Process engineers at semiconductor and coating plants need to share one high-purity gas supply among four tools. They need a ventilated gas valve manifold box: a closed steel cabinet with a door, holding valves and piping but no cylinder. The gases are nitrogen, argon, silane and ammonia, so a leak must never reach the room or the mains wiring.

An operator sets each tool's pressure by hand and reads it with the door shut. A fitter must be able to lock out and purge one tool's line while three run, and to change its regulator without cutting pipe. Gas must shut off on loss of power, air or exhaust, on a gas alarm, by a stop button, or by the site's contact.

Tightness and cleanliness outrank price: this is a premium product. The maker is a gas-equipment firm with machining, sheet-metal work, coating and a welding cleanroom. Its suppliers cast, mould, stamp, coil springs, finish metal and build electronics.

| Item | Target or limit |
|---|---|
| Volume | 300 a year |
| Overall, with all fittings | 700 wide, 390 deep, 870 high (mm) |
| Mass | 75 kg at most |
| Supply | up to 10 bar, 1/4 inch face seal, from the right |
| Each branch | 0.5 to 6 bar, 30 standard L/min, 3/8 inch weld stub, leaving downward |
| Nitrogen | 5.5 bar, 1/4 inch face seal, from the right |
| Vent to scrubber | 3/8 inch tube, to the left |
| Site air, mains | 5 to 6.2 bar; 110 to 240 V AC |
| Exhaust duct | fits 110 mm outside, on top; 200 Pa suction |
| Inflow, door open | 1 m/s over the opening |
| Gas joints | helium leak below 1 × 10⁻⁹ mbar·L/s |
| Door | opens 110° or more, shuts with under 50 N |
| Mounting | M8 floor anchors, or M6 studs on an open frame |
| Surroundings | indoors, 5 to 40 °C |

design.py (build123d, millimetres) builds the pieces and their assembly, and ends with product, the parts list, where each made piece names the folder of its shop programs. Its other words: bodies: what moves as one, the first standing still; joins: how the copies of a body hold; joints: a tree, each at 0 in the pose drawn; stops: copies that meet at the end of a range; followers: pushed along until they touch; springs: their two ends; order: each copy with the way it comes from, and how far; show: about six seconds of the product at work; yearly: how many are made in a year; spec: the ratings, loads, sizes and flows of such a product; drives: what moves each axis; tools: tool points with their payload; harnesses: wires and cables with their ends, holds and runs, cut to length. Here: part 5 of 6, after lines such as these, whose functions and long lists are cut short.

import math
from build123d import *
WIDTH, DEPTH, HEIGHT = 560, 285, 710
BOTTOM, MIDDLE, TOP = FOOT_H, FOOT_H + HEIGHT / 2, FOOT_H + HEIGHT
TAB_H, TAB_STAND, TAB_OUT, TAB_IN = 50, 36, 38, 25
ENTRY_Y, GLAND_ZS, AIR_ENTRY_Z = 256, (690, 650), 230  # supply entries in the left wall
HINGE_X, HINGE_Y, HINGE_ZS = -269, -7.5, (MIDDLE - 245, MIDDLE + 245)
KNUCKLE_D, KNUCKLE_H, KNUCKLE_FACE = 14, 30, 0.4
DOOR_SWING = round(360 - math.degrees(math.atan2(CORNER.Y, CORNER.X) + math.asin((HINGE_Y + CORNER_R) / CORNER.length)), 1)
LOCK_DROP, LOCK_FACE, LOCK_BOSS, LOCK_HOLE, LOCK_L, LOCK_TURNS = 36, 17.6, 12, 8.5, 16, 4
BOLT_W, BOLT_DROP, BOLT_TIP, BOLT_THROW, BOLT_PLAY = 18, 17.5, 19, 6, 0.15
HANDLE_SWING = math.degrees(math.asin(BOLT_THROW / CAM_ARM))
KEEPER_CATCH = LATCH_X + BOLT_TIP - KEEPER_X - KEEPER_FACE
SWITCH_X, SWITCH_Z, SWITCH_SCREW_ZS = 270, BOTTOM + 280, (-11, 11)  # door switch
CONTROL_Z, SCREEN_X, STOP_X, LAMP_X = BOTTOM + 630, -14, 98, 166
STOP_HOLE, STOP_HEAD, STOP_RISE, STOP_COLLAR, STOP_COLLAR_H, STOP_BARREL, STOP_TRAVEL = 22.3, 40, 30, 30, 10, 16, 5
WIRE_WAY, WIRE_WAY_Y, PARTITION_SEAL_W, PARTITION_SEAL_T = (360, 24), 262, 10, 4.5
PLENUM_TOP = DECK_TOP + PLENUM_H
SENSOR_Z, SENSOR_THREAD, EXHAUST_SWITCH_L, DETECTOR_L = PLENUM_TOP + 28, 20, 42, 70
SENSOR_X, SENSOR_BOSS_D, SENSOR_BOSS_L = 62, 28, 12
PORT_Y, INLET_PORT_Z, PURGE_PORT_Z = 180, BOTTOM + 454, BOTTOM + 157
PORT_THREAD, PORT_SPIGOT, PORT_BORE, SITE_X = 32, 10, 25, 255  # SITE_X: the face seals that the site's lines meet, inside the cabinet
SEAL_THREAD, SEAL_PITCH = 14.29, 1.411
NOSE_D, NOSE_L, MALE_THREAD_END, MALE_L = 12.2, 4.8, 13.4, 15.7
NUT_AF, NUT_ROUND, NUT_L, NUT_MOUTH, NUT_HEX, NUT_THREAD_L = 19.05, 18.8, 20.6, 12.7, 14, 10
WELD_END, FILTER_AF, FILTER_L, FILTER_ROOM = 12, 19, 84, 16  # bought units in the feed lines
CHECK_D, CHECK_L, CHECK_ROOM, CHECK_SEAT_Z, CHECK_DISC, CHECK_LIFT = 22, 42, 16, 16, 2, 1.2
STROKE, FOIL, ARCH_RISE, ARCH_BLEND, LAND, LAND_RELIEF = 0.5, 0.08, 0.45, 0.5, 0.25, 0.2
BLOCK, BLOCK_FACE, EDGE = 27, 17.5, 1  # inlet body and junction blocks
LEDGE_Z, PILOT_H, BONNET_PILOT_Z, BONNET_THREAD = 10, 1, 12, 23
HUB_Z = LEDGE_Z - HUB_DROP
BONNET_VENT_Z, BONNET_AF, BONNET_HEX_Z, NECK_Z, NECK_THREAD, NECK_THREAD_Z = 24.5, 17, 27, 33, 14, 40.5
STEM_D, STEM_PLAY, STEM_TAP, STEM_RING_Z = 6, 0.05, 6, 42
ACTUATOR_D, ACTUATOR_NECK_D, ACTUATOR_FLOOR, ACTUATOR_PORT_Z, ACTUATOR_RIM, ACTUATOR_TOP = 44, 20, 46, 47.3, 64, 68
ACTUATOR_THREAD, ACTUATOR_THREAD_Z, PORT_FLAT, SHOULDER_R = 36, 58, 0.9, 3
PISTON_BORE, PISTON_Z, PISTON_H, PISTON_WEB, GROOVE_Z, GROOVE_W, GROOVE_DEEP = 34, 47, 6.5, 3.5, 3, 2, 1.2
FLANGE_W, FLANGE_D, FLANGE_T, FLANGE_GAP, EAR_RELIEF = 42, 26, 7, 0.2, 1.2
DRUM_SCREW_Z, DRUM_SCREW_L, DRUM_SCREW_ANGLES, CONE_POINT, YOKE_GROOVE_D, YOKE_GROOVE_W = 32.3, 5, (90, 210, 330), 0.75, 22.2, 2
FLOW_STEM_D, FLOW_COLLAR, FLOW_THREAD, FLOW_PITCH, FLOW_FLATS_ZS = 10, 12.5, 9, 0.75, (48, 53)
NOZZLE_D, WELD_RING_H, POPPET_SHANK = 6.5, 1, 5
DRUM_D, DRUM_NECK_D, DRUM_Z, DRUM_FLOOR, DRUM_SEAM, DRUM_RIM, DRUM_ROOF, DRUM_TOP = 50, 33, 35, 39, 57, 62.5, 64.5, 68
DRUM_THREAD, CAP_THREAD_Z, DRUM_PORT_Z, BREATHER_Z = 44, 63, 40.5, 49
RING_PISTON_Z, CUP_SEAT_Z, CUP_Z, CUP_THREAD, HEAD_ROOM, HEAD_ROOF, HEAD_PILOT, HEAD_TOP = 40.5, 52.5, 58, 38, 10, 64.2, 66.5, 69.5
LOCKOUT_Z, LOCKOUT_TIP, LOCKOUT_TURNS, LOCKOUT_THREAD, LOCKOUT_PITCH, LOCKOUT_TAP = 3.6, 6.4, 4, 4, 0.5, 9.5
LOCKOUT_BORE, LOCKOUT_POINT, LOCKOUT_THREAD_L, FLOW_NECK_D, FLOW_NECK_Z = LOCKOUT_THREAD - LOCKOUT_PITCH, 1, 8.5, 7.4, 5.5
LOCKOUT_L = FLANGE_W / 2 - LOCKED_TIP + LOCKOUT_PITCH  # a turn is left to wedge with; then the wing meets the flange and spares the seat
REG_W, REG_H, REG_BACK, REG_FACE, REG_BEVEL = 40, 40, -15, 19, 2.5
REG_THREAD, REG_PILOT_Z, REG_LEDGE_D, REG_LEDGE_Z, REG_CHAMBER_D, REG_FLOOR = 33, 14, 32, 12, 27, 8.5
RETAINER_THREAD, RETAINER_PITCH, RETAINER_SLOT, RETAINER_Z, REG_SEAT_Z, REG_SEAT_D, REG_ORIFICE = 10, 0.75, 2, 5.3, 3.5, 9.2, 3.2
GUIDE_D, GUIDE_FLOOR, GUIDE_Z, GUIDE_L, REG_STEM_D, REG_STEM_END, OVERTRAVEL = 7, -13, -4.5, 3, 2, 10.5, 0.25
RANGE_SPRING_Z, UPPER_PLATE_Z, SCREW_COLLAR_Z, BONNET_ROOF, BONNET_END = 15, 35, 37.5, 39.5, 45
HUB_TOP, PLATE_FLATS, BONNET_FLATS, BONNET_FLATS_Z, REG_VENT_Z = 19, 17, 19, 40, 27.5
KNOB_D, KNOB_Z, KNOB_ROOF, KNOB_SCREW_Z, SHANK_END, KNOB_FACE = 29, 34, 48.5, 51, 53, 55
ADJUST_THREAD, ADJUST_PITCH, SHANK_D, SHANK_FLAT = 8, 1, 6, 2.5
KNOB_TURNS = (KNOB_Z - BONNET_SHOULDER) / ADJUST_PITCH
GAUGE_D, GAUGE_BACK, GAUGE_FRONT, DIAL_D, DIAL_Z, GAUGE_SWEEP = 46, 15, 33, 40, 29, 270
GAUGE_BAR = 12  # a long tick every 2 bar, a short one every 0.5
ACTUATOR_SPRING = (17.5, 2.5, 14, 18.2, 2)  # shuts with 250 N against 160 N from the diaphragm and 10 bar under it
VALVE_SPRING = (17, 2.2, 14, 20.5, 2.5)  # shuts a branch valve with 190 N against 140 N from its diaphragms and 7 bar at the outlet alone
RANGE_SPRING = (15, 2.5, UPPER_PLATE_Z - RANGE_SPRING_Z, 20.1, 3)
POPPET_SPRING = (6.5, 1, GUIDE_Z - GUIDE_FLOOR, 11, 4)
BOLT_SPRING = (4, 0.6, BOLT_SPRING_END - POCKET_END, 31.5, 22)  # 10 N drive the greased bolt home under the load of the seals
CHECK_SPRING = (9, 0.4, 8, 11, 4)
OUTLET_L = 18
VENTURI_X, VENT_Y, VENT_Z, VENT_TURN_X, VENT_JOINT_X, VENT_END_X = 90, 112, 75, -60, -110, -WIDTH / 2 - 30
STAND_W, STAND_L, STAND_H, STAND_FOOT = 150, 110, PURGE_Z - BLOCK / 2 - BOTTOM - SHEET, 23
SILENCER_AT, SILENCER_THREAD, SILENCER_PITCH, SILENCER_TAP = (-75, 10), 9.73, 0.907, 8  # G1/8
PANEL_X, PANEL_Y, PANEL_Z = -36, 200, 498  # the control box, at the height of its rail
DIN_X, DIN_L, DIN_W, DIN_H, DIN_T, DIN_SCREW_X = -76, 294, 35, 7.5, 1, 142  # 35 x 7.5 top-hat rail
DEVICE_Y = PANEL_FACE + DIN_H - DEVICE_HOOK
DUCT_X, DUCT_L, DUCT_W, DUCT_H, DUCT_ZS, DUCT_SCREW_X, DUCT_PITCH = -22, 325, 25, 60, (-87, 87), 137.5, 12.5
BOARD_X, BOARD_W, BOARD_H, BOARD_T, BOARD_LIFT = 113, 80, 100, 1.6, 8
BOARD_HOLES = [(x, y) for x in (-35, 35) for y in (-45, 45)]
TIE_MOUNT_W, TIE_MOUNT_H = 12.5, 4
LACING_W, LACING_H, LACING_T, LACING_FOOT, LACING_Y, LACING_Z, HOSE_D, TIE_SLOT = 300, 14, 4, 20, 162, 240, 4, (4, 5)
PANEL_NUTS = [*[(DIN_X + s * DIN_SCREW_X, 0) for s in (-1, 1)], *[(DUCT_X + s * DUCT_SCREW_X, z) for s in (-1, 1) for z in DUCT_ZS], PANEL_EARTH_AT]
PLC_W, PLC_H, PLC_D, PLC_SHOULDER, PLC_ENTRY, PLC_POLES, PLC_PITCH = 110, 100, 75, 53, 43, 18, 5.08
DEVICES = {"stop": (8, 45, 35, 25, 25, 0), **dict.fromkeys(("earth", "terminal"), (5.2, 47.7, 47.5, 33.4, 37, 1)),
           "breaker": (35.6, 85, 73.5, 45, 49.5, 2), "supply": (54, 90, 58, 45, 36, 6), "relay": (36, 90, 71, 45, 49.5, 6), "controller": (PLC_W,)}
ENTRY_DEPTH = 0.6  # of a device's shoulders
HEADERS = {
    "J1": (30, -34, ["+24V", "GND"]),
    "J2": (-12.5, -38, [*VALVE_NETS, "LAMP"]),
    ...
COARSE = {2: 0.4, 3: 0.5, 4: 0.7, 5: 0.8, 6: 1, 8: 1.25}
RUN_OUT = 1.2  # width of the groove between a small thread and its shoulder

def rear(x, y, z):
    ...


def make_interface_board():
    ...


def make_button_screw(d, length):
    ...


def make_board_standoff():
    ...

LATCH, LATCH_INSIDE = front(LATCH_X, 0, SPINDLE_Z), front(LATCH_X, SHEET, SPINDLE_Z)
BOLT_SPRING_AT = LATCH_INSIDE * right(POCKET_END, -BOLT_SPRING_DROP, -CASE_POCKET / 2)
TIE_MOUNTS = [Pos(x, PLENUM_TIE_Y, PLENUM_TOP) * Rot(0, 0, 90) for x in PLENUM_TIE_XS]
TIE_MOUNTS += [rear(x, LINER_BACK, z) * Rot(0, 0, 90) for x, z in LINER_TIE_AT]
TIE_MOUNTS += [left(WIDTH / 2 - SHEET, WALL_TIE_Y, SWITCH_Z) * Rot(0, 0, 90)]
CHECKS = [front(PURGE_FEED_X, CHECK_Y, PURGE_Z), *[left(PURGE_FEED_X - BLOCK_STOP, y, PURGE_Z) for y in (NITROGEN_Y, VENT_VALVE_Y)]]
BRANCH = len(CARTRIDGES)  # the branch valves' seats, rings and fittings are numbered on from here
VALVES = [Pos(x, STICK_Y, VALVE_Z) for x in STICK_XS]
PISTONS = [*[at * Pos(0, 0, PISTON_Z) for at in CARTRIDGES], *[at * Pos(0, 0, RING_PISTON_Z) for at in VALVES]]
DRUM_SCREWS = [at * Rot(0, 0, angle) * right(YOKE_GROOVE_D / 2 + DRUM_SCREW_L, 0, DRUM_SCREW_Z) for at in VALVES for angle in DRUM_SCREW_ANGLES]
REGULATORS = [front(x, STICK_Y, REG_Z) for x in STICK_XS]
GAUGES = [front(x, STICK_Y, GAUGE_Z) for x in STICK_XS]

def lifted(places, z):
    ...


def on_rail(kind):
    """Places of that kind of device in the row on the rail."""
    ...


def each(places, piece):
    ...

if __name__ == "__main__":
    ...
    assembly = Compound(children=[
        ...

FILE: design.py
        *each([rear(BOARD_X + u, PANEL_Y, PANEL_Z + v) for u, v in BOARD_HOLES], make_board_standoff()),  # Board standoff
        rear(BOARD_X, PANEL_Y + BOARD_LIFT, PANEL_Z) * make_interface_board(),  # Interface board-1
        *each([rear(BOARD_X + u, PANEL_Y + BOARD_LIFT + BOARD_T, PANEL_Z + v) for u, v in BOARD_HOLES], make_button_screw(3, 6)),  # Board screw
    ])


# ================================================================ product
STICKS = (1, 2, 3, 4)
PAINT, BRIGHT, BLACK = "#c9c9c8 paint", "stainless", "black anodised"
STEEL, WETTED, STAINLESS, ALUMINIUM, FOIL_ALLOY = "steel DC01", "stainless steel 316L", "stainless steel 304", "aluminium 6061-T6", "nickel alloy C-22"
X, Y, Z, NX, NY, NZ = [1, 0, 0], [0, 1, 0], [0, 0, 1], [-1, 0, 0], [0, -1, 0], [0, 0, -1]
PILOT_BAR = 5
VENT_MOUTH, INLET_MOUTH, PURGE_MOUTH = [VENT_END_X + 2, ENTRY_Y, VENT_Z], [SITE_X - 2, PORT_Y, INLET_PORT_Z], [SITE_X - 2, PORT_Y, PURGE_PORT_Z]


def point(at, x=0, y=0, z=0):
    return list((at * Pos(x, y, z)).position)


def some(piece, *numbers):
    return [f"{piece}-{k}" for k in numbers]


def run(piece, last, first=1):
    return some(piece, *range(first, last + 1))


def thread(male, d, pitch, start, end):
    """A thread along the piece's z between two heights, or between two points."""
    ends = [list(p) if isinstance(p, tuple) else [0, 0, p] for p in (start, end)]
    return {"male": male, "d": d, "pitch": pitch, "from": ends[0], "to": ends[1]}


def outer(*sizes):
    return thread(True, *sizes)


def inner(*sizes):
    return thread(False, *sizes)


def made(material, finish, *threads, **more):
    return {"material": material, "finish": finish, **({"threads": list(threads)} if threads else {}), **more}


def unit(name, material, finish, grams, *threads):
    return {"bought": name, **made(material, finish, *threads), "grams": grams}


def standard(name, material=STAINLESS, finish=BRIGHT):
    return {"bought": name, "material": material, "finish": finish}


def stud(d, length, material="mild steel S235", finish="copper plated steel"):
    return unit(f"weld stud M{d} x {length}, ISO 13918 PT", material, finish, round(0.006 * d * d * length, 1), outer(d, COARSE[d], 2, length))


def flange_nut(d):
    return unit(f"serrated flange nut M{d}, stainless", STAINLESS, BRIGHT, 0.4 * d, inner(d, COARSE[d], 0.9, 4.5))


def put(copies, way, travel=40):
    return {"put": [copies] if isinstance(copies, str) else copies, "from": way, "travel": travel}


def led(copies, *moves):
    """Copies that come in round a corner: the moves run from their place outward."""
    return {"put": [copies] if isinstance(copies, str) else copies, "path": [[length * v for v in way] for way, length in moves]}


def group(name, first, *steps):
    return {"group": name, "steps": [{"put": [first]}, *steps]}


def joined(how, base, *copies):
    return [[copy, base, how] for copy in copies]


def chain(how, *copies):
    return [[a, b, how] for a, b in zip(copies, copies[1:])]


MALE_SEAL = outer(SEAL_THREAD, SEAL_PITCH, -NOSE_L, -MALE_THREAD_END)
FEMALE_SEAL = inner(SEAL_THREAD, SEAL_PITCH, NUT_MOUTH, NUT_MOUTH - NUT_THREAD_L)
BONNET_SEAT = inner(BONNET_THREAD, 1, BLOCK_FACE, BONNET_PILOT_Z)

made_pieces = {
    **{name: made(STEEL, PAINT) for name in ("Floor", "Roof", "Left wall", "Right wall", "Cross rebate", "Hinge rebate", "Latch rebate", "Fascia", "Rear cover", "Door", "Door stiffener", "Liner", "Stick rail", "Deck", "Plenum", "Valve stand", "Lacing bar", "Filter fork", "Control box")},
    **{name: made("mild steel S235", PAINT) for name in ("Button boss", "Lifting boss", "Pillar", "Plenum spigot")},
    "Sensor boss": made("mild steel S235", PAINT, inner(SENSOR_THREAD, 1.5, SENSOR_BOSS_L, 0)),
    **{name: made(STAINLESS, BRIGHT) for name in ("Foot", "Left tab", "Right tab", "Escutcheon", "Latch case", "Keeper", "Bolt spring", "Regulator post", "Exhaust collar", "Collar flange", "Wall flange", "Poppet spring")},
    **{name: made("stainless steel 17-4PH", BRIGHT) for name in ("Frame hinge", "Door hinge", "Handle", "Latch cam")},
    **{name: made("bronze CuAl10", "bronze") for name in ("Hinge pin", "Latch bolt")},
    **{name: made("acetal (POM)", "black plastic") for name in ("Screen frame", "Lamp spacer", "Guide bush", "Regulator knob")},
    **{name: made(WETTED, BRIGHT) for name in ("Inlet line", "Purge line", "Inlet tail", "Purge tail", "Valve end", "Short header tube", "Long header tube", "Header tee", "Header end", "Purge tube", "Purge plug", "Purge reducer",
                                               "Gauge gland", "Long gland", "Short gland", "Outlet gland", "Feed gland", "Branch body", "Valve outlet", "Weld ring", "Inlet head", "Feed tube", "Gauge neck", "Gauge block",
                                               "Restrictor", "Nitrogen tube", "Jet tube", "Suction tube", "Venturi jet", "Venturi body", "Vent line", "Vent stub")},
    **{name: made(WETTED, BRIGHT, BONNET_SEAT) for name in ("Inlet body", "Tee valve body", "Angle valve body")},
    **{name: made(WETTED, BRIGHT, MALE_SEAL) for name in ("Valve branch", "Tee branch", "Regulator outlet", "Purge connector")},
    **{name: made("stainless steel 316", BRIGHT, FEMALE_SEAL) for name in ("Seal nut", "Union nut")},
    **{name: made("PCTFE", "white plastic") for name in ("Valve seat", "Regulator seat")},
    **{name: made(FOIL_ALLOY, BRIGHT, flexible=True) for name in ("Valve diaphragm", "Stem diaphragm", "Regulator diaphragm")},
    **{name: made("spring steel", "blackened steel") for name in ("Actuator spring", "Valve spring", "Range spring")},
    "Port sleeve": made(STAINLESS, BRIGHT, outer(PORT_THREAD, 1.5, -PORT_SPIGOT, -2.5)),
    "Junction block": made(WETTED, BRIGHT, BONNET_SEAT, *[outer(SEAL_THREAD, SEAL_PITCH, (0, s * (tip - NOSE_L), 0), (0, s * (tip - MALE_THREAD_END), 0)) for s, tip in ((-1, BLOCK / 2 + MALE_L), (1, BLOCK / 2 + OUTLET_L))]),
    "Valve poppet": made(WETTED, BRIGHT, outer(3, 0.5, POPPET_SHANK, RUN_OUT)),
    "Valve stem": made("stainless steel 17-4PH", BRIGHT, inner(3, 0.5, HUB_Z + FOIL, HUB_Z + FOIL + STEM_TAP), outer(5, 0.8, PISTON_Z + PISTON_H, PISTON_Z + RUN_OUT)),
    "Valve bonnet": made(STAINLESS, BRIGHT, outer(NECK_THREAD, 1, NECK_THREAD_Z, NECK_Z + 1.5)),
    "Bonnet nut": made(STAINLESS, BRIGHT, outer(BONNET_THREAD, 1, BONNET_PILOT_Z, BLOCK_FACE - 0.5)),
    "Actuator cylinder": made(ALUMINIUM, BLACK, inner(NECK_THREAD, 1, NECK_Z, NECK_THREAD_Z), inner(ACTUATOR_THREAD, 1, ACTUATOR_RIM, ACTUATOR_THREAD_Z - 0.5)),
    "Actuator cap": made(ALUMINIUM, BLACK, outer(ACTUATOR_THREAD, 1, ACTUATOR_THREAD_Z, ACTUATOR_RIM - 1.5)),
    "Piston": made(ALUMINIUM, "aluminium", inner(5, 0.8, 0, PISTON_H)),
    "Ring piston": made(ALUMINIUM, "aluminium", inner(FLOW_THREAD, FLOW_PITCH, 0, PISTON_H)),
    "Yoke": made(STAINLESS, BRIGHT, inner(LOCKOUT_THREAD, LOCKOUT_PITCH, (FLANGE_W / 2, 0, LOCKOUT_Z), (FLANGE_W / 2 - LOCKOUT_TAP, 0, LOCKOUT_Z))),
    "Lockout screw": made("stainless steel 17-4PH", BRIGHT, outer(LOCKOUT_THREAD, LOCKOUT_PITCH, LOCKOUT_L - LOCKOUT_THREAD_L, LOCKOUT_L - RUN_OUT)),
    "Flow stem": made(WETTED, BRIGHT, outer(FLOW_THREAD, FLOW_PITCH, RING_PISTON_Z + PISTON_H, RING_PISTON_Z + RUN_OUT)),
    "Spring cup": made(STAINLESS, BRIGHT, outer(CUP_THREAD, 1, CUP_SEAT_Z, DRUM_SEAM)),
    "Drum": made(ALUMINIUM, BLACK, inner(CUP_THREAD, 1, DRUM_RIM, CUP_SEAT_Z + 1.5), outer(DRUM_THREAD, 1, DRUM_RIM, DRUM_SEAM + 1.5)),
    "Drum cap": made(ALUMINIUM, BLACK, inner(DRUM_THREAD, 1, DRUM_SEAM + 0.3, CAP_THREAD_Z)),
    "Regulator body": made(WETTED, BRIGHT, inner(REG_THREAD, 1, REG_FACE, REG_PILOT_Z), inner(RETAINER_THREAD, RETAINER_PITCH, REG_FLOOR, RETAINER_Z - 0.5)),
    "Regulator poppet": made(WETTED, BRIGHT),
    "Seat retainer": made(WETTED, BRIGHT, outer(RETAINER_THREAD, RETAINER_PITCH, RETAINER_Z, REG_FLOOR)),
    "Diaphragm hub": made(WETTED, BRIGHT, outer(5, 0.8, HUB_TOP, REG_LEDGE_Z + RUN_OUT)),
    "Lower spring plate": made(STAINLESS, BRIGHT, inner(5, 0.8, REG_LEDGE_Z + FOIL, RANGE_SPRING_Z + 3)),
    "Upper spring plate": made(STAINLESS, BRIGHT),
    "Adjusting screw": made("brass C360", "brass", outer(ADJUST_THREAD, ADJUST_PITCH, KNOB_ROOF, BONNET_ROOF + 1.5)),
    "Regulator bonnet": made(STAINLESS, BRIGHT, inner(ADJUST_THREAD, ADJUST_PITCH, BONNET_ROOF, BONNET_END)),
    "Regulator nut": made(STAINLESS, BRIGHT, outer(REG_THREAD, 1, REG_PILOT_Z, REG_FACE - 0.5)),
    "Interface board": made("FR4", "green"),
}

GAUGE = f"high-purity pressure gauge 46, 0 to {GAUGE_BAR} bar, 316L, 1/4 inch butt weld stub at the back"
CHECK_VALVE = "all-welded check valve, 1/4 inch butt weld ends, 316L, opens at 0.14 bar"
SCREEN = "touch panel 4.3 inch, cut-out 122 x 80, 24 V 3 W"
STOP_BUTTON = "emergency stop button 22 mm, low 40 mm head, twist release, 2 NC"
LAMP = "panel indicator lamp 19 mm, LED, 24 V DC, green"

bought_pieces = {
    **{name: standard("ISO7380 M5x10") for name in ("Cover screw", "Foot screw", "Tab screw")},
    **{name: standard("ISO7380 M4x6") for name in ("Earth screw", "Rail screw", "Duct screw")},
    **{name: standard("ISO7380 M3x6") for name in ("Cam screw", "Board screw")},
    **{name: {"bought": "CLINCH M5"} for name in ("Cover nut", "Foot nut", "Tab nut")},
    **{name: flange_nut(4) for name in ("Earth nut", "Hinge nut", "Collar nut", "Manifold nut")},
    **{name: flange_nut(5) for name in ("Liner nut", "Stand nut")},
    "Body screw": standard("ISO7380 M5x8"),
    "Plate screw": standard("ISO7380 M5x12"),
    "Header screw": standard("ISO7380 M6x16"),
    "Roof screw": standard("ISO10642 M6x12"),
    **{name: standard("ISO7380 M4x12") for name in ("Latch screw", "Manifold screw")},
    "Keeper screw": standard("ISO4762 M3x6"),
    "Switch screw": standard("ISO4762 M3x8"),
    "Screen screw": standard("ISO4762 M4x20"),
    "Hinge screw": standard("ISO4762 M4x10"),
    "Post screw": standard("ISO4762 M5x12"),
    "Regulator screw": standard("ISO4026 M4x6"),
    "Drum screw": unit("set screw M3 x 5, cone point, ISO 4027, 45H", "alloy steel 42CrMo4", "blackened steel", 0.2, outer(3, 0.5, 0, 1.1 - DRUM_SCREW_L)),
    "Flange screw": standard("ISO4762 M3x18"),
    "Flange nut": standard("ISO4032 M3"),
    "Lock screw": standard("ISO4026 M8x16"),
    "Knob screw": standard("ISO4026 M3x10"),
    "Cam washer": standard("ISO7089 M3"),
    "Plate nut": {"bought": "CLINCH M4"},
    "Board standoff": {"bought": "STANDOFF M3x8"},
    "Stem O-ring": standard("ORING 6x1.5", "rubber FKM", "black rubber"),
    "Drum O-ring": standard("ORING 10x1.5", "rubber FKM", "black rubber"),
    "Piston O-ring": standard("ORING 31.5x1.5", "rubber FKM", "black rubber"),
    "Earth stud": stud(4, 8),
    "Hinge stud": stud(4, 8),
    "Collar stud": stud(4, 10, STAINLESS, BRIGHT),
    "Liner stud": stud(5, 12),
    "Stand stud": stud(5, 12),
    "Header shim": unit("shim ring DIN 988 6 x 12 x 1, stainless", STAINLESS, BRIGHT, 0.7),
    "Seal gasket": unit("metal seal gasket 1/4 face seal", "stainless steel 316", "silver", 0.48),
    "Window pane": unit("laminated safety glass 388 x 488 x 6, corners R24", "glass", "clear", 2800),
    "Window surround": unit("glazing profile for 3 mm sheet and 6 mm glass, joined ring", "rubber EPDM", "black rubber", 160),
    "Fascia trim": unit("self-adhesive hollow D-profile 10 x 10, soft sponge, wall 1, 17 N/m at 1 mm, joined ring", "rubber EPDM", "black rubber", 35),
    "Door seal": unit("self-adhesive open-cell polyurethane foam strip 8 x 6, 4 kPa at a third", "foam", "black rubber", 6),
    **{name: unit("self-adhesive closed-cell EPDM sponge strip 10 x 4.5", "foam", "black rubber", grams) for name, grams in (("Deck seal", 4), ("Cover seal", 10))},
    "Duct sleeve": unit("straight hose coupler for 110 mm tube, EPDM, bore 109, wall 3, 32 long", "rubber EPDM", "black rubber", 39),
    "Hose clamp": unit("worm-drive hose clamp DIN 3017, 100 to 120, band 9, stainless", STAINLESS, BRIGHT, 29),
    "Dust ring": unit("self-adhesive rubber ring 15 x 22 x 1.5", "rubber EPDM", "black rubber", 0.4),
    "Outlet grommet": unit("rubber grommet, blind, for a 25 mm hole, 2 mm panel, low rim", "rubber EPDM", "#c9c9c8 plastic", 2),
    "Floor grommet": unit("rubber grommet, blind, for a 25 mm hole, 3 mm panel", "rubber EPDM", "black rubber", 2.5),
    "Outlet label": unit("self-adhesive aluminium label 80 x 9 x 0.5, printed LINE AND TOOL: 10 BAR MIN.", "aluminium", "white paint", 1),
    "Silencer": unit("pneumatic silencer G1/8, sintered bronze", "brass", "bronze", 9, outer(SILENCER_THREAD, SILENCER_PITCH, 0, -6)),
    "Inlet filter": unit("all-welded gas filter, sintered 316L element, 3 nm, 120 standard L/min, face seal 1/4 male ends, 84 long", WETTED, BRIGHT, 95,
                         *[outer(SEAL_THREAD, SEAL_PITCH, tip + s * NOSE_L, tip + s * MALE_THREAD_END) for s, tip in ((1, 0), (-1, FILTER_L))]),
    "Pressure transducer": unit("flow-through pressure transducer, -1 to 10 bar, 316L, 1/4 inch butt weld ends, 24 V 0.3 W", WETTED, BRIGHT, 130),
    "Cable gland": unit("cable gland M16 x 1.5, long thread, nylon, IP68", "pa6", "light grey plastic", 6.4, outer(16, 1.5, 0, -9)),
    "Air bulkhead": unit("push-in bulkhead union M16 x 1.5, 6 mm tube, 10 bar", "brass", "nickel", 35, outer(16, 1.5, 0, -19)),
    "Entry nut": unit("lock nut M16 x 1.5", "brass", "nickel", 8, inner(16, 1.5, 0, 5)),
    "Vent gland": unit("metal gland M16 x 1.5, clamps 5 to 10", "brass", "nickel", 26, outer(16, 1.5, 0, -9)),
    "Box gland": unit("cable gland M12 x 1.5, long thread, nylon, IP68", "pa6", "light grey plastic", 4, outer(12, 1.5, 0, -9)),
    "Box gland nut": unit("lock nut M12 x 1.5", "brass", "nickel", 2, inner(12, 1.5, 0, 3)),
    "Port nut": unit("lock nut M32 x 1.5", "brass", "nickel", 13, inner(PORT_THREAD, 1.5, 0, 5)),
    "Air fitting": unit("push-in pneumatic fitting M5, 4 mm tube, straight, 10 bar", "brass", "nickel", 7.7, outer(5, 0.8, 0, -4)),
    "Breather": unit("breather plug M5", STAINLESS, BRIGHT, 1.3, outer(5, 0.8, 0, -4)),
    **{f"Check valve {part}": unit(CHECK_VALVE, WETTED, BRIGHT, grams) for part, grams in (("body", 39), ("disc", 2), ("spring", 0.2))},
    "Gauge stem": unit(GAUGE, WETTED, BRIGHT, 1),
    "Gauge case": unit(GAUGE, STAINLESS, "black paint", 50),
    "Gauge dial": unit(GAUGE, "aluminium", "white paint", 2),
    "Gauge pointer": unit(GAUGE, "aluminium", "black paint", 0.1),
    "Gauge lens": unit(GAUGE, "pc", "clear", 2),
    "Screen housing": unit(SCREEN, "pc-abs v0", "black plastic", 300),
    "Screen glass": unit(SCREEN, "glass", "#23262a plastic", 20),
    "Screen clamp": unit(SCREEN, "mild steel S235", "zinc steel", 4, inner(4, COARSE[4], 5, 13)),
    "Stop button body": unit(STOP_BUTTON, "zinc", "chrome", 35, outer(22, 1.5, -STOP_BARREL, -0.5)),
    "Stop button head": unit(STOP_BUTTON, "pa6", "#c0301c plastic", 14),
    "Stop button nut": unit(STOP_BUTTON, "pa6", "grey plastic", 4, inner(22, 1.5, 0, 6)),
    "Stop button contacts": unit(STOP_BUTTON, "pa6", "grey plastic", 28),
    "Lamp bezel": unit(LAMP, "aluminium", BLACK, 16, outer(19, 1, 0, -26)),
    "Lamp lens": unit(LAMP, "pc", "#35d867 plastic", 0.7),
    "Lamp nut": unit(LAMP, "brass", "nickel", 3.5, inner(19, 1, 0, 3)),
    "Door switch": unit("inductive sensor, block 10 x 30 x 14, side sensing 6 mm, PNP 24 V", "pbt", "black plastic", 15, *[inner(3, 0.5, (0, v, 0), (0, v, 7)) for v in SWITCH_SCREW_ZS]),
    "Exhaust switch": unit("differential pressure switch 20 to 200 Pa, duct nose M20, 24 V", "pc", "grey plastic", 90, outer(SENSOR_THREAD, 1.5, 0, -14)),
    "Gas detector": unit("gas detector head, duct nose M20, alarm contact, 24 V 2 W", "stainless steel 316", BRIGHT, 280, outer(SENSOR_THREAD, 1.5, 0, -14)),
    "Pilot manifold": unit("solenoid valve manifold, 12 x 3/2 closed at rest, 24 V 1 W each, push-in ports below, with a seal for a cabinet wall, D-sub 15", "aluminium", "aluminium", 790,
                           inner(SILENCER_THREAD, SILENCER_PITCH, (*SILENCER_AT, 0), (*SILENCER_AT, SILENCER_TAP))),
    "DIN rail": unit("top-hat rail 35 x 7.5, 294 long", "mild steel S235", "zinc steel", 105),
    "End stop": unit("rail end stop, screw clamp", "PA6-GF30 V0", "grey plastic", 8),
    "Earth terminal": unit("earth terminal 2.5 mm2, its foot bonds to the rail", "PA6-GF30 V0", "green plastic", 9),
    "Terminal": unit("rail terminal 2.5 mm2 24 A", "PA6-GF30 V0", "light grey plastic", 7.3),
    "Circuit breaker": unit("circuit breaker 2-pole C6 400 V", "PA6-GF30 V0", "light grey plastic", 135),
    "Power supply": unit("rail power supply 100 to 240 V, 24 V 2.5 A 60 W", "pc v0", "grey plastic", 190),
    "Safety relay": unit("two-channel safety relay, monitored reset, 2 safety contacts, 24 V 2.5 W", "pc v0", "yellow plastic", 180),
    "Controller": unit("PLC CPU with output board, 14 in, 2 analogue in, 14 out, 110 wide, 24 V", "pc v0", "dark grey plastic", 415),
    "Wire duct": unit("slotted wiring duct 25 x 60, 325 long", "pvc", "grey plastic", 70),
    "Tie mount": unit("self-adhesive cable tie base 12.5 x 12.5", "pa6", "white plastic", 0.3),
    "Duct lid": unit("lid for a wiring duct 25 wide, 325 long", "pvc", "grey plastic", 24),
}

# Each air-driven valve: joint, way that it opens, cylinder, piston, what shuts on the seat, what ends the stroke.
CARTRIDGE_VALVES = [("inlet valve", Z), *[(f"purge valve {k}", Y) for k in STICKS], ("nitrogen valve", Z), ("vent valve", Z), ("venturi valve", Z)]
AIR_VALVES = [
    *[(name, way, f"Actuator cylinder-{n}", f"Piston-{n}", f"Valve poppet-{n}", f"Actuator cap-{n}") for n, (name, way) in enumerate(CARTRIDGE_VALVES, 1)],
    *[(f"branch valve {k}", Z, f"Drum-{k}", f"Ring piston-{k}", f"Flow stem-{k}", f"Spring cup-{k}") for k in STICKS],
]
CHECK_VALVES = [("purge check", NY), ("jet check", NX), ("vent check", NX)]

bodies = {
    "frame": ["Floor-1"],
    "door": ["Door-1", *run("Door stiffener", 2), "Window surround-1", "Window pane-1", *run("Door hinge", 2), *run("Hinge stud", 4), *run("Hinge nut", 4), "Escutcheon-1", "Latch case-1", "Bolt spring-1", *run("Latch screw", 3)],
    "handle": ["Handle-1", "Latch cam-1", "Cam washer-1", "Cam screw-1"],
    "lock": ["Lock screw-1"],
    "bolt": ["Latch bolt-1"],
    "stop button": ["Stop button head-1"],
    **{name: [f"Check valve disc-{n}"] for n, (name, _) in enumerate(CHECK_VALVES, 1)},
    **{valve[0]: [f"{piece}-{n}" for piece in ("Valve stem", "Valve poppet", "Piston", "Piston O-ring")] for n, valve in enumerate(CARTRIDGE_VALVES, 1)},
    **{f"branch valve {k}": [f"Flow stem-{k}", *some("Weld ring", 2 * k - 1, 2 * k), f"Ring piston-{k}", f"Piston O-ring-{BRANCH + k}"] for k in STICKS},
    **{f"lockout {k}": [f"Lockout screw-{k}"] for k in STICKS},
    **{f"knob {k}": [f"{piece}-{k}" for piece in ("Adjusting screw", "Regulator knob", "Knob screw", "Upper spring plate")] for k in STICKS},  # the plate only travels with the screw, which turns on it
    **{f"diaphragm {k}": [f"Diaphragm hub-{k}", f"Lower spring plate-{k}"] for k in STICKS},
    **{f"poppet {k}": [f"Regulator poppet-{k}"] for k in STICKS},
    **{f"pointer {k}": [f"Gauge pointer-{k}"] for k in STICKS},
}


def joint(name, kind, on, at, axis, travel, back=0, **more):
    return {"name": name, "type": kind, "on": on, "moves": name, "at": at, "axis": axis, "range": [-back, travel], **more}


UNLOCKED = {"lock": 360 * LOCK_TURNS}
joints = [
    joint("door", "hinge", "frame", [HINGE_X, HINGE_Y, MIDDLE], NZ, DOOR_SWING, after={**UNLOCKED, "handle": HANDLE_SWING}, holds_by=["Latch bolt-1", "Keeper-1"]),
    joint("handle", "hinge", "door", point(LATCH), Y, HANDLE_SWING, after=UNLOCKED, holds_by="hand"),
    joint("lock", "screw", "handle", point(LATCH, y=-LOCK_DROP), NY, 360 * math.ceil(LOCK_L / COARSE[8]), pitch=COARSE[8], comes_out=True),
    joint("bolt", "slide", "door", point(BOLT_SPRING_AT), NX, BOLT_THROW),
    joint("stop button", "slide", "frame", [STOP_X, -STOP_RISE, CONTROL_Z], Y, STOP_TRAVEL, holds_by=["Stop button body-1", "Stop button head-1"]),
    *[joint(name, "slide", "frame", point(at, z=CHECK_SEAT_Z), way, CHECK_LIFT) for (name, way), at in zip(CHECK_VALVES, CHECKS)],
    *[joint(valve[0], "slide", "frame", point(at), valve[1], STROKE) for valve, at in zip(AIR_VALVES, PISTONS)],
    *[joint(f"lockout {k}", "screw", "frame", point(at, x=FLANGE_W / 2, z=LOCKOUT_Z), NX, 360 * LOCKOUT_TURNS, 360 * 13, pitch=LOCKOUT_PITCH, comes_out=True) for k, at in zip(STICKS, VALVES)],
    *[joint(f"knob {k}", "screw", "frame", point(at, z=BONNET_END), Y, 360 * KNOB_TURNS, pitch=ADJUST_PITCH) for k, at in zip(STICKS, REGULATORS)],
    *[joint(f"diaphragm {k}", "slide", "frame", point(at), Y, STROKE, OVERTRAVEL, after={f"knob {k}": 360}, holds_by="load") for k, at in zip(STICKS, REGULATORS)],
    *[joint(f"poppet {k}", "slide", "frame", point(at), Y, STROKE) for k, at in zip(STICKS, REGULATORS)],
    *[joint(f"pointer {k}", "hinge", "frame", point(at, z=DIAL_Z), Y, GAUGE_SWEEP, holds_by="load") for k, at in zip(STICKS, GAUGES)],
]


def stop(name, at, *between):
    return {"joint": name, "at": at, "between": list(between)}


stops = [
    stop("door", 0, "Door-1", "Door seal-1"),
    stop("door", DOOR_SWING, "Door-1", "Left wall-1"),
    stop("handle", 0, "Latch cam-1", "Latch case-1"),
    stop("bolt", BOLT_THROW, "Latch bolt-1", "Latch case-1"),
    stop("stop button", STOP_TRAVEL, "Stop button head-1", "Stop button body-1"),
    *[stop(name, at, f"Check valve disc-{n}", f"Check valve body-{n}") for n, (name, _) in enumerate(CHECK_VALVES, 1) for at in (0, CHECK_LIFT)],
    *[stop(valve[0], 0, valve[4], f"Valve seat-{n}") for n, valve in enumerate(AIR_VALVES, 1)],
    *[stop(valve[0], STROKE, valve[3], valve[5]) for valve in AIR_VALVES],
    *[stop(f"lockout {k}", 360 * LOCKOUT_TURNS, f"Lockout screw-{k}", f"Flow stem-{k}") for k in STICKS],
    *[stop(f"knob {k}", 0, f"Adjusting screw-{k}", f"Regulator bonnet-{k}") for k in STICKS],
    *[stop(f"knob {k}", 360 * KNOB_TURNS, f"Regulator knob-{k}", f"Regulator bonnet-{k}") for k in STICKS],
    *[stop(f"poppet {k}", 0, f"Regulator poppet-{k}", f"Regulator seat-{k}") for k in STICKS],
    *[stop(f"diaphragm {k}", STROKE, f"Diaphragm hub-{k}", f"Seat retainer-{k}") for k in STICKS],
    *[stop(f"diaphragm {k}", -OVERTRAVEL, f"Lower spring plate-{k}", f"Regulator bonnet-{k}") for k in STICKS],
]

def spring(copy, at, sizes, low, high):
    return {"copy": copy, "from": [low, point(at)], "to": [high, point(at, z=sizes[2])]}


springs = [
    spring("Bolt spring-1", BOLT_SPRING_AT, BOLT_SPRING, "door", "bolt"),
    *[spring(f"Check valve spring-{n}", at, CHECK_SPRING, valve[0], "frame") for n, (valve, at) in enumerate(zip(CHECK_VALVES, lifted(CHECKS, CHECK_SEAT_Z + CHECK_DISC)), 1)],
    *[spring(f"Actuator spring-{n}", at, ACTUATOR_SPRING, valve[0], "frame") for n, (valve, at) in enumerate(zip(CARTRIDGE_VALVES, lifted(PISTONS, PISTON_WEB)), 1)],
    *[spring(f"Valve spring-{k}", at, VALVE_SPRING, f"branch valve {k}", "frame") for k, at in zip(STICKS, lifted(PISTONS[BRANCH:], PISTON_WEB))],
    *[spring(f"Poppet spring-{k}", at, POPPET_SPRING, "frame", f"poppet {k}") for k, at in zip(STICKS, lifted(REGULATORS, GUIDE_FLOOR))],
    *[spring(f"Range spring-{k}", at, RANGE_SPRING, f"diaphragm {k}", f"knob {k}") for k, at in zip(STICKS, lifted(REGULATORS, RANGE_SPRING_Z))],
]

joins = [
    # shell, liner, door and collar: MIG seams and capacitor-discharge studs, all before the finish
    *chain("weld", "Floor-1", "Left wall-1", "Roof-1", "Right wall-1", "Floor-1"),
    *chain("weld", "Floor-1", "Cross rebate-1", "Fascia-1", "Cross rebate-2", "Roof-1"),
    *chain("weld", "Left wall-1", "Hinge rebate-1", "Fascia-1", "Latch rebate-1", "Right wall-1"),
    *chain("weld", "Hinge rebate-1", "Cross rebate-1", "Latch rebate-1", "Cross rebate-2", "Hinge rebate-1"),
    *joined("weld", "Fascia-1", "Button boss-1", *run("Liner stud", 6)),
    *joined("weld", "Roof-1", *run("Lifting boss", 4)),
    *joined("weld", "Left wall-1", *run("Earth stud", 2)),
    *joined("weld", "Rear cover-1", "Earth stud-3"),
    *joined("weld", "Floor-1", *run("Stand stud", 4)),
    *joined("weld", "Door-1", *run("Hinge stud", 4), *run("Door stiffener", 2)),
    *joined("weld", "Liner-1", "Lacing bar-1", "Filter fork-1", *run("Pillar", 4)),
    *joined("weld", "Deck-1", "Left wall-1", "Right wall-1", "Fascia-1", "Plenum-1"),
    *joined("weld", "Plenum spigot-1", "Plenum-1", *run("Sensor boss", 2)),
    *joined("weld", "Collar flange-1", "Exhaust collar-1", *run("Collar stud", 4)),
    *joined("press", "Left wall-1", *run("Cover nut", 4), *run("Tab nut", 4)),
    *joined("press", "Right wall-1", *run("Cover nut", 8, 5), *run("Tab nut", 8, 5)),
    *joined("press", "Floor-1", *run("Cover nut", 10, 9), *run("Foot nut", 8)),
    *joined("press", "Roof-1", *run("Cover nut", 12, 11)),
    *joined("press", "Control box-1", *run("Board standoff", 4), *run("Plate nut", len(PANEL_NUTS))),
    *[[f"Hinge pin-{k}", f"Frame hinge-{k}", "press"] for k in (1, 2)],
    *joined("glue", "Door seal-1", "Hinge rebate-1", "Latch rebate-1", *run("Cross rebate", 2)),
    *joined("glue", "Fascia-1", "Fascia trim-1"),
    *joined("glue", "Floor-1", *run("Outlet label", 4)),
    *joined("glue", "Deck-1", "Deck seal-1"),
    *joined("glue", "Rear cover-1", "Cover seal-1"),
    *joined("glue", "Plenum-1", *run("Tie mount", 4)),
    *joined("glue", "Liner-1", *run("Tie mount", 7, 5)),
    *joined("glue", "Right wall-1", "Tie mount-8"),
    *[[f"Dust ring-{k}", f"Inlet head-{k}", "glue"] for k in STICKS],
    *joined("press", "Duct sleeve-1", "Plenum spigot-1", "Exhaust collar-1"),
    *joined("clamp", "Duct sleeve-1", *run("Hose clamp", 2)),
    *joined("clamp", "DIN rail-1", *run("End stop", 2)),
    *[[f"Duct lid-{k}", f"Wire duct-{k}", "snap"] for k in (1, 2)],
    # inside bought units, as their makers join them
    *joined("glue", "Screen housing-1", "Screen glass-1"),
    *joined("glue", "Lamp bezel-1", "Lamp lens-1"),
    *[[f"Gauge {part}-{k}", f"Gauge case-{k}", how] for k in STICKS for part, how in (("stem", "weld"), ("dial", "glue"), ("lens", "press"))],
    # each diaphragm is fused into the seam of its weld ring, or laser welded round its poppet or hub; these move in another body
    # the cam screw, the set screws of knobs and drums, and the pistons also have thread lock
    # gas path: autogenous TIG under argon, in jigs that hold the sticks' lengths and their pitch to 0.1; an orbital head closes the two feeds and the vent in the cabinet
    *chain("weld", "Header end-1", "Header tee-1", "Short header tube-1", "Valve end-1", "Inlet body-1", "Valve end-2", "Short header tube-2", "Header tee-2", "Long header tube-1", "Header tee-3", "Header end-2"),
    *[[f"Tee branch-{k}", f"Header tee-{k}", "weld"] for k in (1, 2, 3)],
    *chain("weld", "Valve branch-1", "Inlet body-1", "Inlet tail-1", "Inlet line-1", "Pressure transducer-1", "Feed gland-1"),
    *chain("weld", "Purge plug-1", *[f"{piece}-{k}" for k in (1, 2, 3) for piece in ("Junction block", "Purge tube")], "Junction block-4", "Purge reducer-1", "Purge tail-1"),
    *chain("weld", "Purge tail-1", "Pressure transducer-2", "Tee valve body-2", "Check valve body-1", "Restrictor-1", "Tee valve body-1", "Purge line-1", "Purge connector-1"),
    *chain("weld", "Tee valve body-1", "Check valve body-2", "Nitrogen tube-1", "Angle valve body-1", "Jet tube-1", "Venturi jet-1", "Venturi body-1", "Suction tube-1", "Check valve body-3", "Tee valve body-2"),
    *chain("weld", "Venturi body-1", "Vent line-1", "Vent stub-1"),
    *[j for k in STICKS for j in chain("weld", f"Regulator outlet-{k}", f"Regulator body-{k}", f"Feed tube-{k}", f"Gauge block-{k}", f"Gauge gland-{k}")],
    *[j for k in STICKS for j in chain("weld", f"Regulator body-{k}", f"Gauge neck-{k}", f"Gauge block-{k}", f"Gauge stem-{k}")],
    *[j for k in STICKS for j in joined("weld", f"Flow stem-{k}", *some("Weld ring", 2 * k - 1, 2 * k))],
    *[j for k in STICKS for j in chain("weld", f"Branch body-{k}", f"Valve outlet-{k}", f"Short gland-{k}")],
    *[[f"Long gland-{k}", f"Inlet head-{k}", "weld"] for k in STICKS],
    *[[f"Valve seat-{n}", body, "press"] for n, body in enumerate(["Inlet body-1", *run("Junction block", 4), *run("Tee valve body", 2), "Angle valve body-1", *run("Branch body", 4)], 1)],
]


def cartridge_steps(n, way):
    """Seat, tied diaphragm and bonnet of the inlet valve or a purge valve."""
    return [
        put(f"Valve seat-{n}", way),
        group(f"stem {n}", f"Valve poppet-{n}", put(f"Valve diaphragm-{n}", way), put(f"Valve stem-{n}", way)),
        put(f"@stem {n}", way),
        put(f"Valve bonnet-{n}", way, 60),
        put(f"Bonnet nut-{n}", way, 60),
    ]


def actuator_steps(n, way, port):
    return [
        put(f"Stem O-ring-{n}", way),
        put(f"Actuator cylinder-{n}", way),
        group(f"piston {n}", f"Piston-{n}", put(f"Piston O-ring-{n}", way)),
        put(f"@piston {n}", way),
        put(f"Actuator spring-{n}", way),
        put(f"Actuator cap-{n}", way),
        put(f"Air fitting-{n}", port, 20),
    ]


def branch_valve_group(k):
    low, high, bolts = 2 * k - 1, 2 * k, range(4 * k - 3, 4 * k + 1)
    return group(
        f"branch valve {k}", f"Short gland-{k}",
        put(f"Union nut-{k}", Z), put(f"Valve outlet-{k}", Z), put(f"Branch body-{k}", Z), put(f"Valve seat-{BRANCH + k}", Z),
        group(f"flow stem {k}", f"Flow stem-{k}", put(f"Stem diaphragm-{low}", NZ), put(f"Weld ring-{low}", NZ)),
        put(f"@flow stem {k}", Z), put(f"Yoke-{k}", Z, 70), put(some("Flange screw", *bolts), Z, 80), put(some("Flange nut", *bolts), NZ, 60),
        put(f"Lockout screw-{k}", X), put(f"Guide bush-{k}", Z, 70), put(f"Drum O-ring-{k}", Z), put(f"Drum-{k}", Z),
        *[put(f"Drum screw-{n}", list(Plane(DRUM_SCREWS[n - 1]).z_dir), 20) for n in range(3 * k - 2, 3 * k + 1)],
        group(f"ring piston {k}", f"Ring piston-{k}", put(f"Piston O-ring-{BRANCH + k}", Z)),
        put(f"@ring piston {k}", Z), put(f"Valve spring-{k}", Z), put(f"Spring cup-{k}", Z),
        put(f"Stem diaphragm-{high}", Z), put(f"Weld ring-{high}", Z),
        group(f"inlet head {k}", f"Long gland-{k}", put(f"Seal nut-{k + 4}", NZ, 60), put(f"Inlet head-{k}", NZ)),
        put(f"@inlet head {k}", Z), put(f"Drum cap-{k}", Z, 70), put(f"Dust ring-{k}", Z, 70), put(f"Breather-{k}", NY), put(f"Air fitting-{BRANCH + k}", Y))


def regulator_group(k):
    return group(
        f"regulator {k}", f"Regulator body-{k}",
        put(f"Regulator outlet-{k}", NZ), put(f"Feed tube-{k}", Z), put(f"Gauge neck-{k}", Z, 60), put(f"Gauge block-{k}", Z),
        group(f"top gland {k}", f"Gauge gland-{k}", put(f"Seal nut-{k}", NZ, 60)),
        put(f"@top gland {k}", Z), put([f"Gauge {part}-{k}" for part in ("stem", "case", "dial", "pointer", "lens")], NY, 60),
        *[put(f"{piece}-{k}", NY) for piece in ("Poppet spring", "Regulator poppet", "Regulator seat", "Seat retainer")],
        group(f"hub {k}", f"Diaphragm hub-{k}", put(f"Regulator diaphragm-{k}", NY)), put(f"@hub {k}", NY),
        *[put(f"{piece}-{k}", NY) for piece in ("Lower spring plate", "Range spring", "Upper spring plate")],
        group(f"bonnet {k}", f"Regulator bonnet-{k}", put(f"Adjusting screw-{k}", Y, 50)),
        put(f"@bonnet {k}", NY), put(f"Regulator nut-{k}", NY, 60), put(f"Regulator knob-{k}", NY), put(f"Knob screw-{k}", NZ, 50),
        put(some("Regulator post", 2 * k - 1, 2 * k), Y), put(some("Regulator screw", 2 * k - 1, 2 * k), NZ))


def check_valve(n):
    return [f"Check valve {part}-{n}" for part in ("body", "disc", "spring")]


def outlet_group(k):
    return group(f"outlet {k}", f"Outlet gland-{k}", put(f"Seal nut-{k + 8}", NZ), put(f"Seal gasket-{k + 12}", Z))


upper_header = group(
    "upper header", "Inlet body-1",
    put("Valve branch-1", NZ), put("Inlet tail-1", Y),
    *[put(copy, NX) for copy in ("Valve end-1", "Short header tube-1", "Header tee-1", "Header end-1", "Header shim-1", "Wall flange-1")],
    *[put(copy, X) for copy in ("Valve end-2", "Short header tube-2", "Header tee-2", "Long header tube-1", "Header tee-3", "Header end-2", "Header shim-2", "Wall flange-2")],
    put(run("Tee branch", 3), NZ),
    *cartridge_steps(1, Z), *actuator_steps(1, Z, Y))

gas_panel = group(
    "gas panel", "Purge plug-1",
    *[put(f"{piece}-{k}", X) for k in (1, 2, 3) for piece in ("Junction block", "Purge tube")],
    put("Junction block-4", X), put("Purge reducer-1", X), put("Purge tail-1", X),
    *[step for k in STICKS for step in (
        *cartridge_steps(k + 1, Y),
        outlet_group(k), put(f"@outlet {k}", NZ),
        put(f"Seal gasket-{k + 8}", Z), branch_valve_group(k), put(f"@branch valve {k}", Z),
        put(f"Seal gasket-{k + 4}", Z), regulator_group(k), put(f"@regulator {k}", Z),
        put(f"Seal gasket-{k}", Z))],
    upper_header, put("@upper header", Z))

chamber = group(
    "chamber", "Liner-1",
    put([*run("Pillar", 4), "Lacing bar-1", "Filter fork-1"], Y), put(run("Tie mount", 7, 5), Y), put(run("Outlet grommet", 4), Z, 20),
    gas_panel, put("@gas panel", NY, 140),
    put("Header screw-1", NX), put("Header screw-2", X),
    put("Stick rail-1", Y), put(run("Post screw", 8), Y),
    *[step for k in STICKS for step in actuator_steps(k + 1, Y, Z)])

station = group(
    "station", "Tee valve body-2",
    put("Pressure transducer-2", NY), put(check_valve(1), Y), put("Restrictor-1", Y), put("Tee valve body-1", Y),
    put("Purge line-1", X), put("Purge connector-1", X), put(check_valve(2), NX), put(check_valve(3), NX), put(["Nitrogen tube-1", "Suction tube-1"], NX),
    group("venturi", "Venturi body-1", put("Vent line-1", NY), *[put(copy, Y) for copy in ("Venturi jet-1", "Jet tube-1", "Angle valve body-1")]),
    put("@venturi", NX), put("Valve stand-1", NZ), led(run("Body screw", 6), (NZ, 30), (Y, 2 * STAND_L)),
    *[step for n in (6, 7, 8) for step in (*cartridge_steps(n, Z), *actuator_steps(n, Z, NX))])

inlet_feed = group(
    "inlet feed", "Feed gland-1",
    *[put(copy, NX) for copy in ("Seal nut-13", "Pressure transducer-1", "Inlet line-1")], put("Seal gasket-17", X), put("Inlet filter-1", X))

control_box = group(
    "control box", "Control box-1",
    put([*run("Board standoff", 4), *run("Plate nut", len(PANEL_NUTS))], NY),
    put("Pilot manifold-1", Y, 80), put(run("Manifold screw", 2), NZ), led(run("Manifold nut", 2), (Z, 30), (Y, 60)), put("Silencer-1", NZ),
    put(run("Box gland", 3), NZ), led(run("Box gland nut", 3), (Z, 30), (Y, 80)),
    group("rail", "DIN rail-1",
          *[put(copy, NX, DIN_L + 20) for copy in ("End stop-2", "Controller-1", "Safety relay-1", "Power supply-1", "Circuit breaker-1", *some("Terminal", 2, 1), *some("Earth terminal", 2, 1), "End stop-1")]),
    put("@rail", Y, 90), put([*run("Rail screw", 2), "Earth screw-1"], Y, 90),
    put(run("Wire duct", 2), Y, 90), put(run("Duct screw", 4), Y, 90), put("Interface board-1", Y, 90), put(run("Board screw", 4), Y, 90))

door = group(
    "door leaf", "Door-1",
    put([*run("Hinge stud", 4), *run("Door stiffener", 2)], Y), put(run("Door hinge", 2), Y), put(run("Hinge nut", 4), Y),
    put("Window surround-1", NY), put("Window pane-1", NY),
    put("Escutcheon-1", NY), put("Handle-1", NY), put("Latch cam-1", Y), put("Cam washer-1", Y), put("Cam screw-1", Y),
    group("latch", "Latch case-1", put("Bolt spring-1", X), put("Latch bolt-1", X)),
    put("@latch", Y), put("Latch screw-1", NY), put(run("Latch screw", 3, 2), Y), put("Lock screw-1", NY))

order = [
    {"put": ["Floor-1"]}, put([*run("Foot nut", 8), *run("Stand stud", 4)], Z), put(run("Cover nut", 10, 9), NY, 20),
    group("walls", "Left wall-1", put([*run("Cover nut", 4), *run("Tab nut", 4)], NY, 20), put(run("Earth stud", 2), X), put("Hinge rebate-1", X),
          group("deck", "Deck-1", put("Plenum-1", Z), put("Plenum spigot-1", Z), put("Sensor boss-1", NX), put("Sensor boss-2", X)), put("@deck", X, 80),
          group("right wall", "Right wall-1", put([*run("Cover nut", 8, 5), *run("Tab nut", 8, 5)], NY, 20), put("Latch rebate-1", NX)), put("@right wall", X, 80)),
    put("Cross rebate-1", Z), put("@walls", Z),
    group("roof", "Roof-1", put(run("Cover nut", 12, 11), NY, 20), put(run("Lifting boss", 4), NZ), put("Cross rebate-2", NZ)),
    put("@roof", Z),
    group("fascia", "Fascia-1", put("Button boss-1", NY), put(run("Liner stud", 6), Y)),
    put("@fascia", NY),
    put(run("Foot", 4), NZ), put(run("Foot screw", 8), NZ), put([*run("Left tab", 2), *run("Right tab", 2)], Y), put(run("Tab screw", 8), Y, 50),
    led(run("Floor grommet", 4), (Z, 60), (Y, DEPTH)), led("Vent gland-1", (X, 80), (Y, DEPTH)), put("Entry nut-4", NX),
    led(run("Earth nut", 2), (X, 60), (Y, DEPTH)), put([*run("Cable gland", 2), "Air bulkhead-1"], NX), led(run("Entry nut", 3), (X, 60), (Y, DEPTH)),
    *[step for k in (1, 2) for step in (
        put(f"Port sleeve-{k}", X), led(f"Port nut-{k}", (NX, 60), (Y, DEPTH)),
        group(f"hinge {k}", f"Frame hinge-{k}", put(f"Hinge pin-{k}", Z)), put(f"@hinge {k}", NY))],
    led(run("Hinge screw", 4), (Y, 50), (Z, 50), (X, 60), (Y, DEPTH)),
    led("Door switch-1", (NX, 13), (NY, 40)), led(run("Switch screw", 2), (Y, 40), (NX, 60), (Y, DEPTH)), led("Tie mount-8", (NX, 60), (Y, DEPTH)),
    put("Door seal-1", NY), put("Fascia trim-1", NY), put(run("Outlet label", 4), NY),
    put("Screen frame-1", NY), put(["Screen housing-1", "Screen glass-1"], NY, 50),
    *[led(some(piece, *pair), *first, (Y, 60), (way, 50), (Y, DEPTH)) for pair, way in (((1, 2), NX), ((3, 4), X)) for piece, first in (("Screen clamp", [(NY, 3.2), (way, 10)]), ("Screen screw", []))],
    put(["Stop button body-1", "Stop button head-1"], NY), put("Stop button nut-1", Y), put("Stop button contacts-1", Y),
    put("Lamp spacer-1", NY), put(["Lamp bezel-1", "Lamp lens-1"], NY), put("Lamp nut-1", Y),
    put([*run("Tie mount", 4), "Deck seal-1"], Y, DEPTH),
    chamber, put("@chamber", Y, DEPTH + TAB_STAND), put(run("Liner nut", 6), Y, DEPTH),
    station, led("@station", (Z, 30), (Y, 25), (NX, 25), (Y, DEPTH)), led(run("Stand nut", 4), (Z, 40), (Y, DEPTH)), put("Vent stub-1", NX, WIDTH),
    inlet_feed, led("@inlet feed", (Y, 30), (NX, 25), (Y, DEPTH)),
    *[led(copy, (Z, lift), (X, 140), (NZ, 50), (Y, DEPTH)) for copy, lift in (("Duct sleeve-1", 14), ("Hose clamp-1", 33), ("Hose clamp-2", 14))],
    led("Exhaust switch-1", (NX, 30), (Y, DEPTH)), led("Gas detector-1", (X, 30), (Y, DEPTH)),
    group("collar", "Collar flange-1", put(run("Collar stud", 4), NZ), put("Exhaust collar-1", Z, 100)),
    put("@collar", Z, 100), led(some("Collar nut", 1, 4), (NZ, 35), (NX, 35), (Y, DEPTH)), led(some("Collar nut", 2, 3), (NZ, 35), (X, 35), (Y, DEPTH)),
    control_box, led("@control box", (NZ, 3), (Y, 130)), put(run("Plate screw", 4), Y, 100),
    door, {**led("@door leaf", (Z, KNUCKLE_H), (NY, 60)), "turn": {"at": [HINGE_X, HINGE_Y, MIDDLE], "axis": NZ, "angle": 90}},
    led("Keeper-1", (X, KEEPER_CATCH + 0.4), (Y, 120), (NX, 45), (Y, DEPTH)), led(run("Keeper screw", 2), (Y, 120), (NX, 35), (Y, DEPTH)),
    put(run("Duct lid", 2), Y, 70), group("cover", "Rear cover-1", put("Earth stud-3", NY), put("Earth nut-3", NY), put("Cover seal-1", NY)),
    put("@cover", Y, 50), put(run("Cover screw", 12), Y), put(run("Roof screw", 4), Z),
]

# Supplies and loads:
#   110 to 240 V AC, 1 A: Cable gland-2, terminals, two-pole breaker (6 A for the inrush), power supply; earth to the rail, the control box, the wall and the rear cover
#   the door carries nothing electric, and earthed sheet parts it from the mains: it is bonded through its hinges alone
#   24 V DC, 2.5 A: power supply, fuses on the interface board, then controller 0.5 A, screen 0.15 A, safety relay 0.1 A, sensors 0.1 A
#   twelve pilot solenoids, 24 V 1 W: controller outputs 1 to 12, fed through the safety relay, by the interface board and one cable
#   run lamp: controller output 13
#   stop button: two opening contacts, one on each channel of the safety relay
#   gas detector, exhaust switch and the site's shutdown contact (Cable gland-1): in series in the safety relay's own supply, so that each cuts the solenoids without the controller, which reads them on inputs 2 to 4
#   the relay's second contact goes out by the same cable, to shut the gas source and raise the site's alarm; after any trip it waits for a reset from the screen, controller output 14
#   door switch: controller input 1, which a password overrides while the regulators are set
#   inlet and purge header pressure: a cable from each transducer to the interface board, then the controller's two analogue inputs
#   pilot air, 5 to 6.2 bar: air bulkhead, hose of 6 to the pilot manifold, twelve hoses of 4 to the actuators, spent air through the silencer
BOARD = "Interface board-1"
LOWER, UPPER = -1, 1
COLOURS = ("white", "brown", "green", "yellow", "grey", "pink", "blue", "red", "black", "violet", "grey-pink", "red-blue", "white-green")
GLAND_GRIP, SITE_TAIL, PLUG_BEND_Y = 17, 13, 230
STATION_ORDER = (9, 2, 10, 3, 1, 4, 11, 8, 12, 5, 7, 6)  # the air fittings that the manifold's stations serve, from the left
DROP_Y, OVER_DECK = WIRE_WAY_Y - 6, PLENUM_TOP + TIE_MOUNT_H + 2

# free lengths from end to tie to end; a dressed run is as long as its way
LENGTHS = {
    "Mains cable": [235], "Cover earth": [260], "Pilot air hose": [260], "Hose to inlet valve": [240, 68, 140],
    "Hose to branch valve 1": [195], "Hose to branch valve 2": [160], "Hose to branch valve 3": [160], "Hose to branch valve 4": [200],
    "Hose to purge valve 1": [145, 105], "Hose to purge valve 2": [115, 100], "Hose to purge valve 3": [120, 100], "Hose to purge valve 4": [135, 105],
    "Hose to nitrogen valve": [170], "Hose to vent valve": [190], "Hose to venturi valve": [155],
}


def end(on, by, at, out, **more):
    return {"on": on, "by": by, "at": list(at), "out": out, **more}


def header(ref):
    return {"board": BOARD, "ref": ref, "keyed": "by the markers and the lengths of the leads"}


def over(ref, y):
    """A point behind a header of the board."""
    return [BOARD_X + HEADERS[ref][0], y, PANEL_Z + HEADERS[ref][1]]


def entries(copy, kind, side, shift=0):
    """Ferrules in a rail device, above or below; shift counts entries from its middle."""
    x = on_rail(kind)[0].position.X
    if kind == "controller":
        pitch, y, height = PLC_PITCH, DEVICE_Y + PLC_ENTRY, PLC_H
    else:
        width, height, _, _, shoulder, poles = DEVICES[kind]
        pitch, y = width / poles, DEVICE_Y + ENTRY_DEPTH * shoulder
    return end(copy, "ferrule", (x + shift * pitch, y, PANEL_Z + side * height / 2), [0, 0, side], row=X, pitch=pitch)


def ducted(side, y, first, last, ways=(-1, -1), lane=0):
    """Points along a duct from one slot to another; each end passes its inner (-1) or outer (1) wall."""
    z = PANEL_Z + DUCT_ZS[side > 0]
    a, b = ([[slot_x(slot), y, z + side * reach] for reach in (way * (DUCT_W / 2 + 5), lane)] for slot, way in zip((first, last), ways))
    return [*a, *b[::-1]]


def link(name, a, b, points, laid=None, **cores):
    """One run from end to end, by points and ties; it hangs free unless laid says otherwise."""
    lengths, holds = iter(LENGTHS.get(name, [])), {}
    via = ["a", next(lengths, 0)]
    for place in points:
        if isinstance(place, dict):
            hold = f"tie{len(holds) + 1}"
            holds[hold] = place
            via += [hold, next(lengths, 0)]
        else:
            via.append(place)
    return {"name": name, "after": "Plate screw-1", "ends": {"a": a, "b": b}, "holds": holds, "runs": [{"via": [*via, "b"], **(laid or {})}], **cores}


def on_mount(k, along):
    return {"tie": f"Tie mount-{k}", "at": point(TIE_MOUNTS[k - 1], z=TIE_MOUNT_H + 2), "along": along}


def on_lacing_bar(x):
    return {"tie": "Lacing bar-1", "at": [x, LACING_Y + HOSE_D / 2, LACING_Z], "along": NZ}


def in_duct(side, **more):
    return {"dressed": True, "in": f"Wire duct-{1 + (side > 0)}", **more}


def wires(nets, size, amps, *colours):
    return {"wires": [[net, f"a.{k}", f"b.{k}", f"{size} {colours[k - 1] if colours else 'white' if net == 'GND' else 'blue'}", amps] for k, net in enumerate(nets, 1)]}


def cable(nets, mm2, d, amps, colours=COLOURS):
    return {"cables": [{"kind": f"{len(nets)}x{mm2} cable", "d": d, "from": "a", "to": "b", "cores": [[net, str(k), str(k), colours[k - 1], amps] for k, net in enumerate(nets, 1)]}]}


def board_wires(name, a, ref, points, laid, amps):
    return link(name, a, header(ref), [*points, over(ref, points[-1][1])], laid, **wires(HEADERS[ref][2], "AWG22", amps))
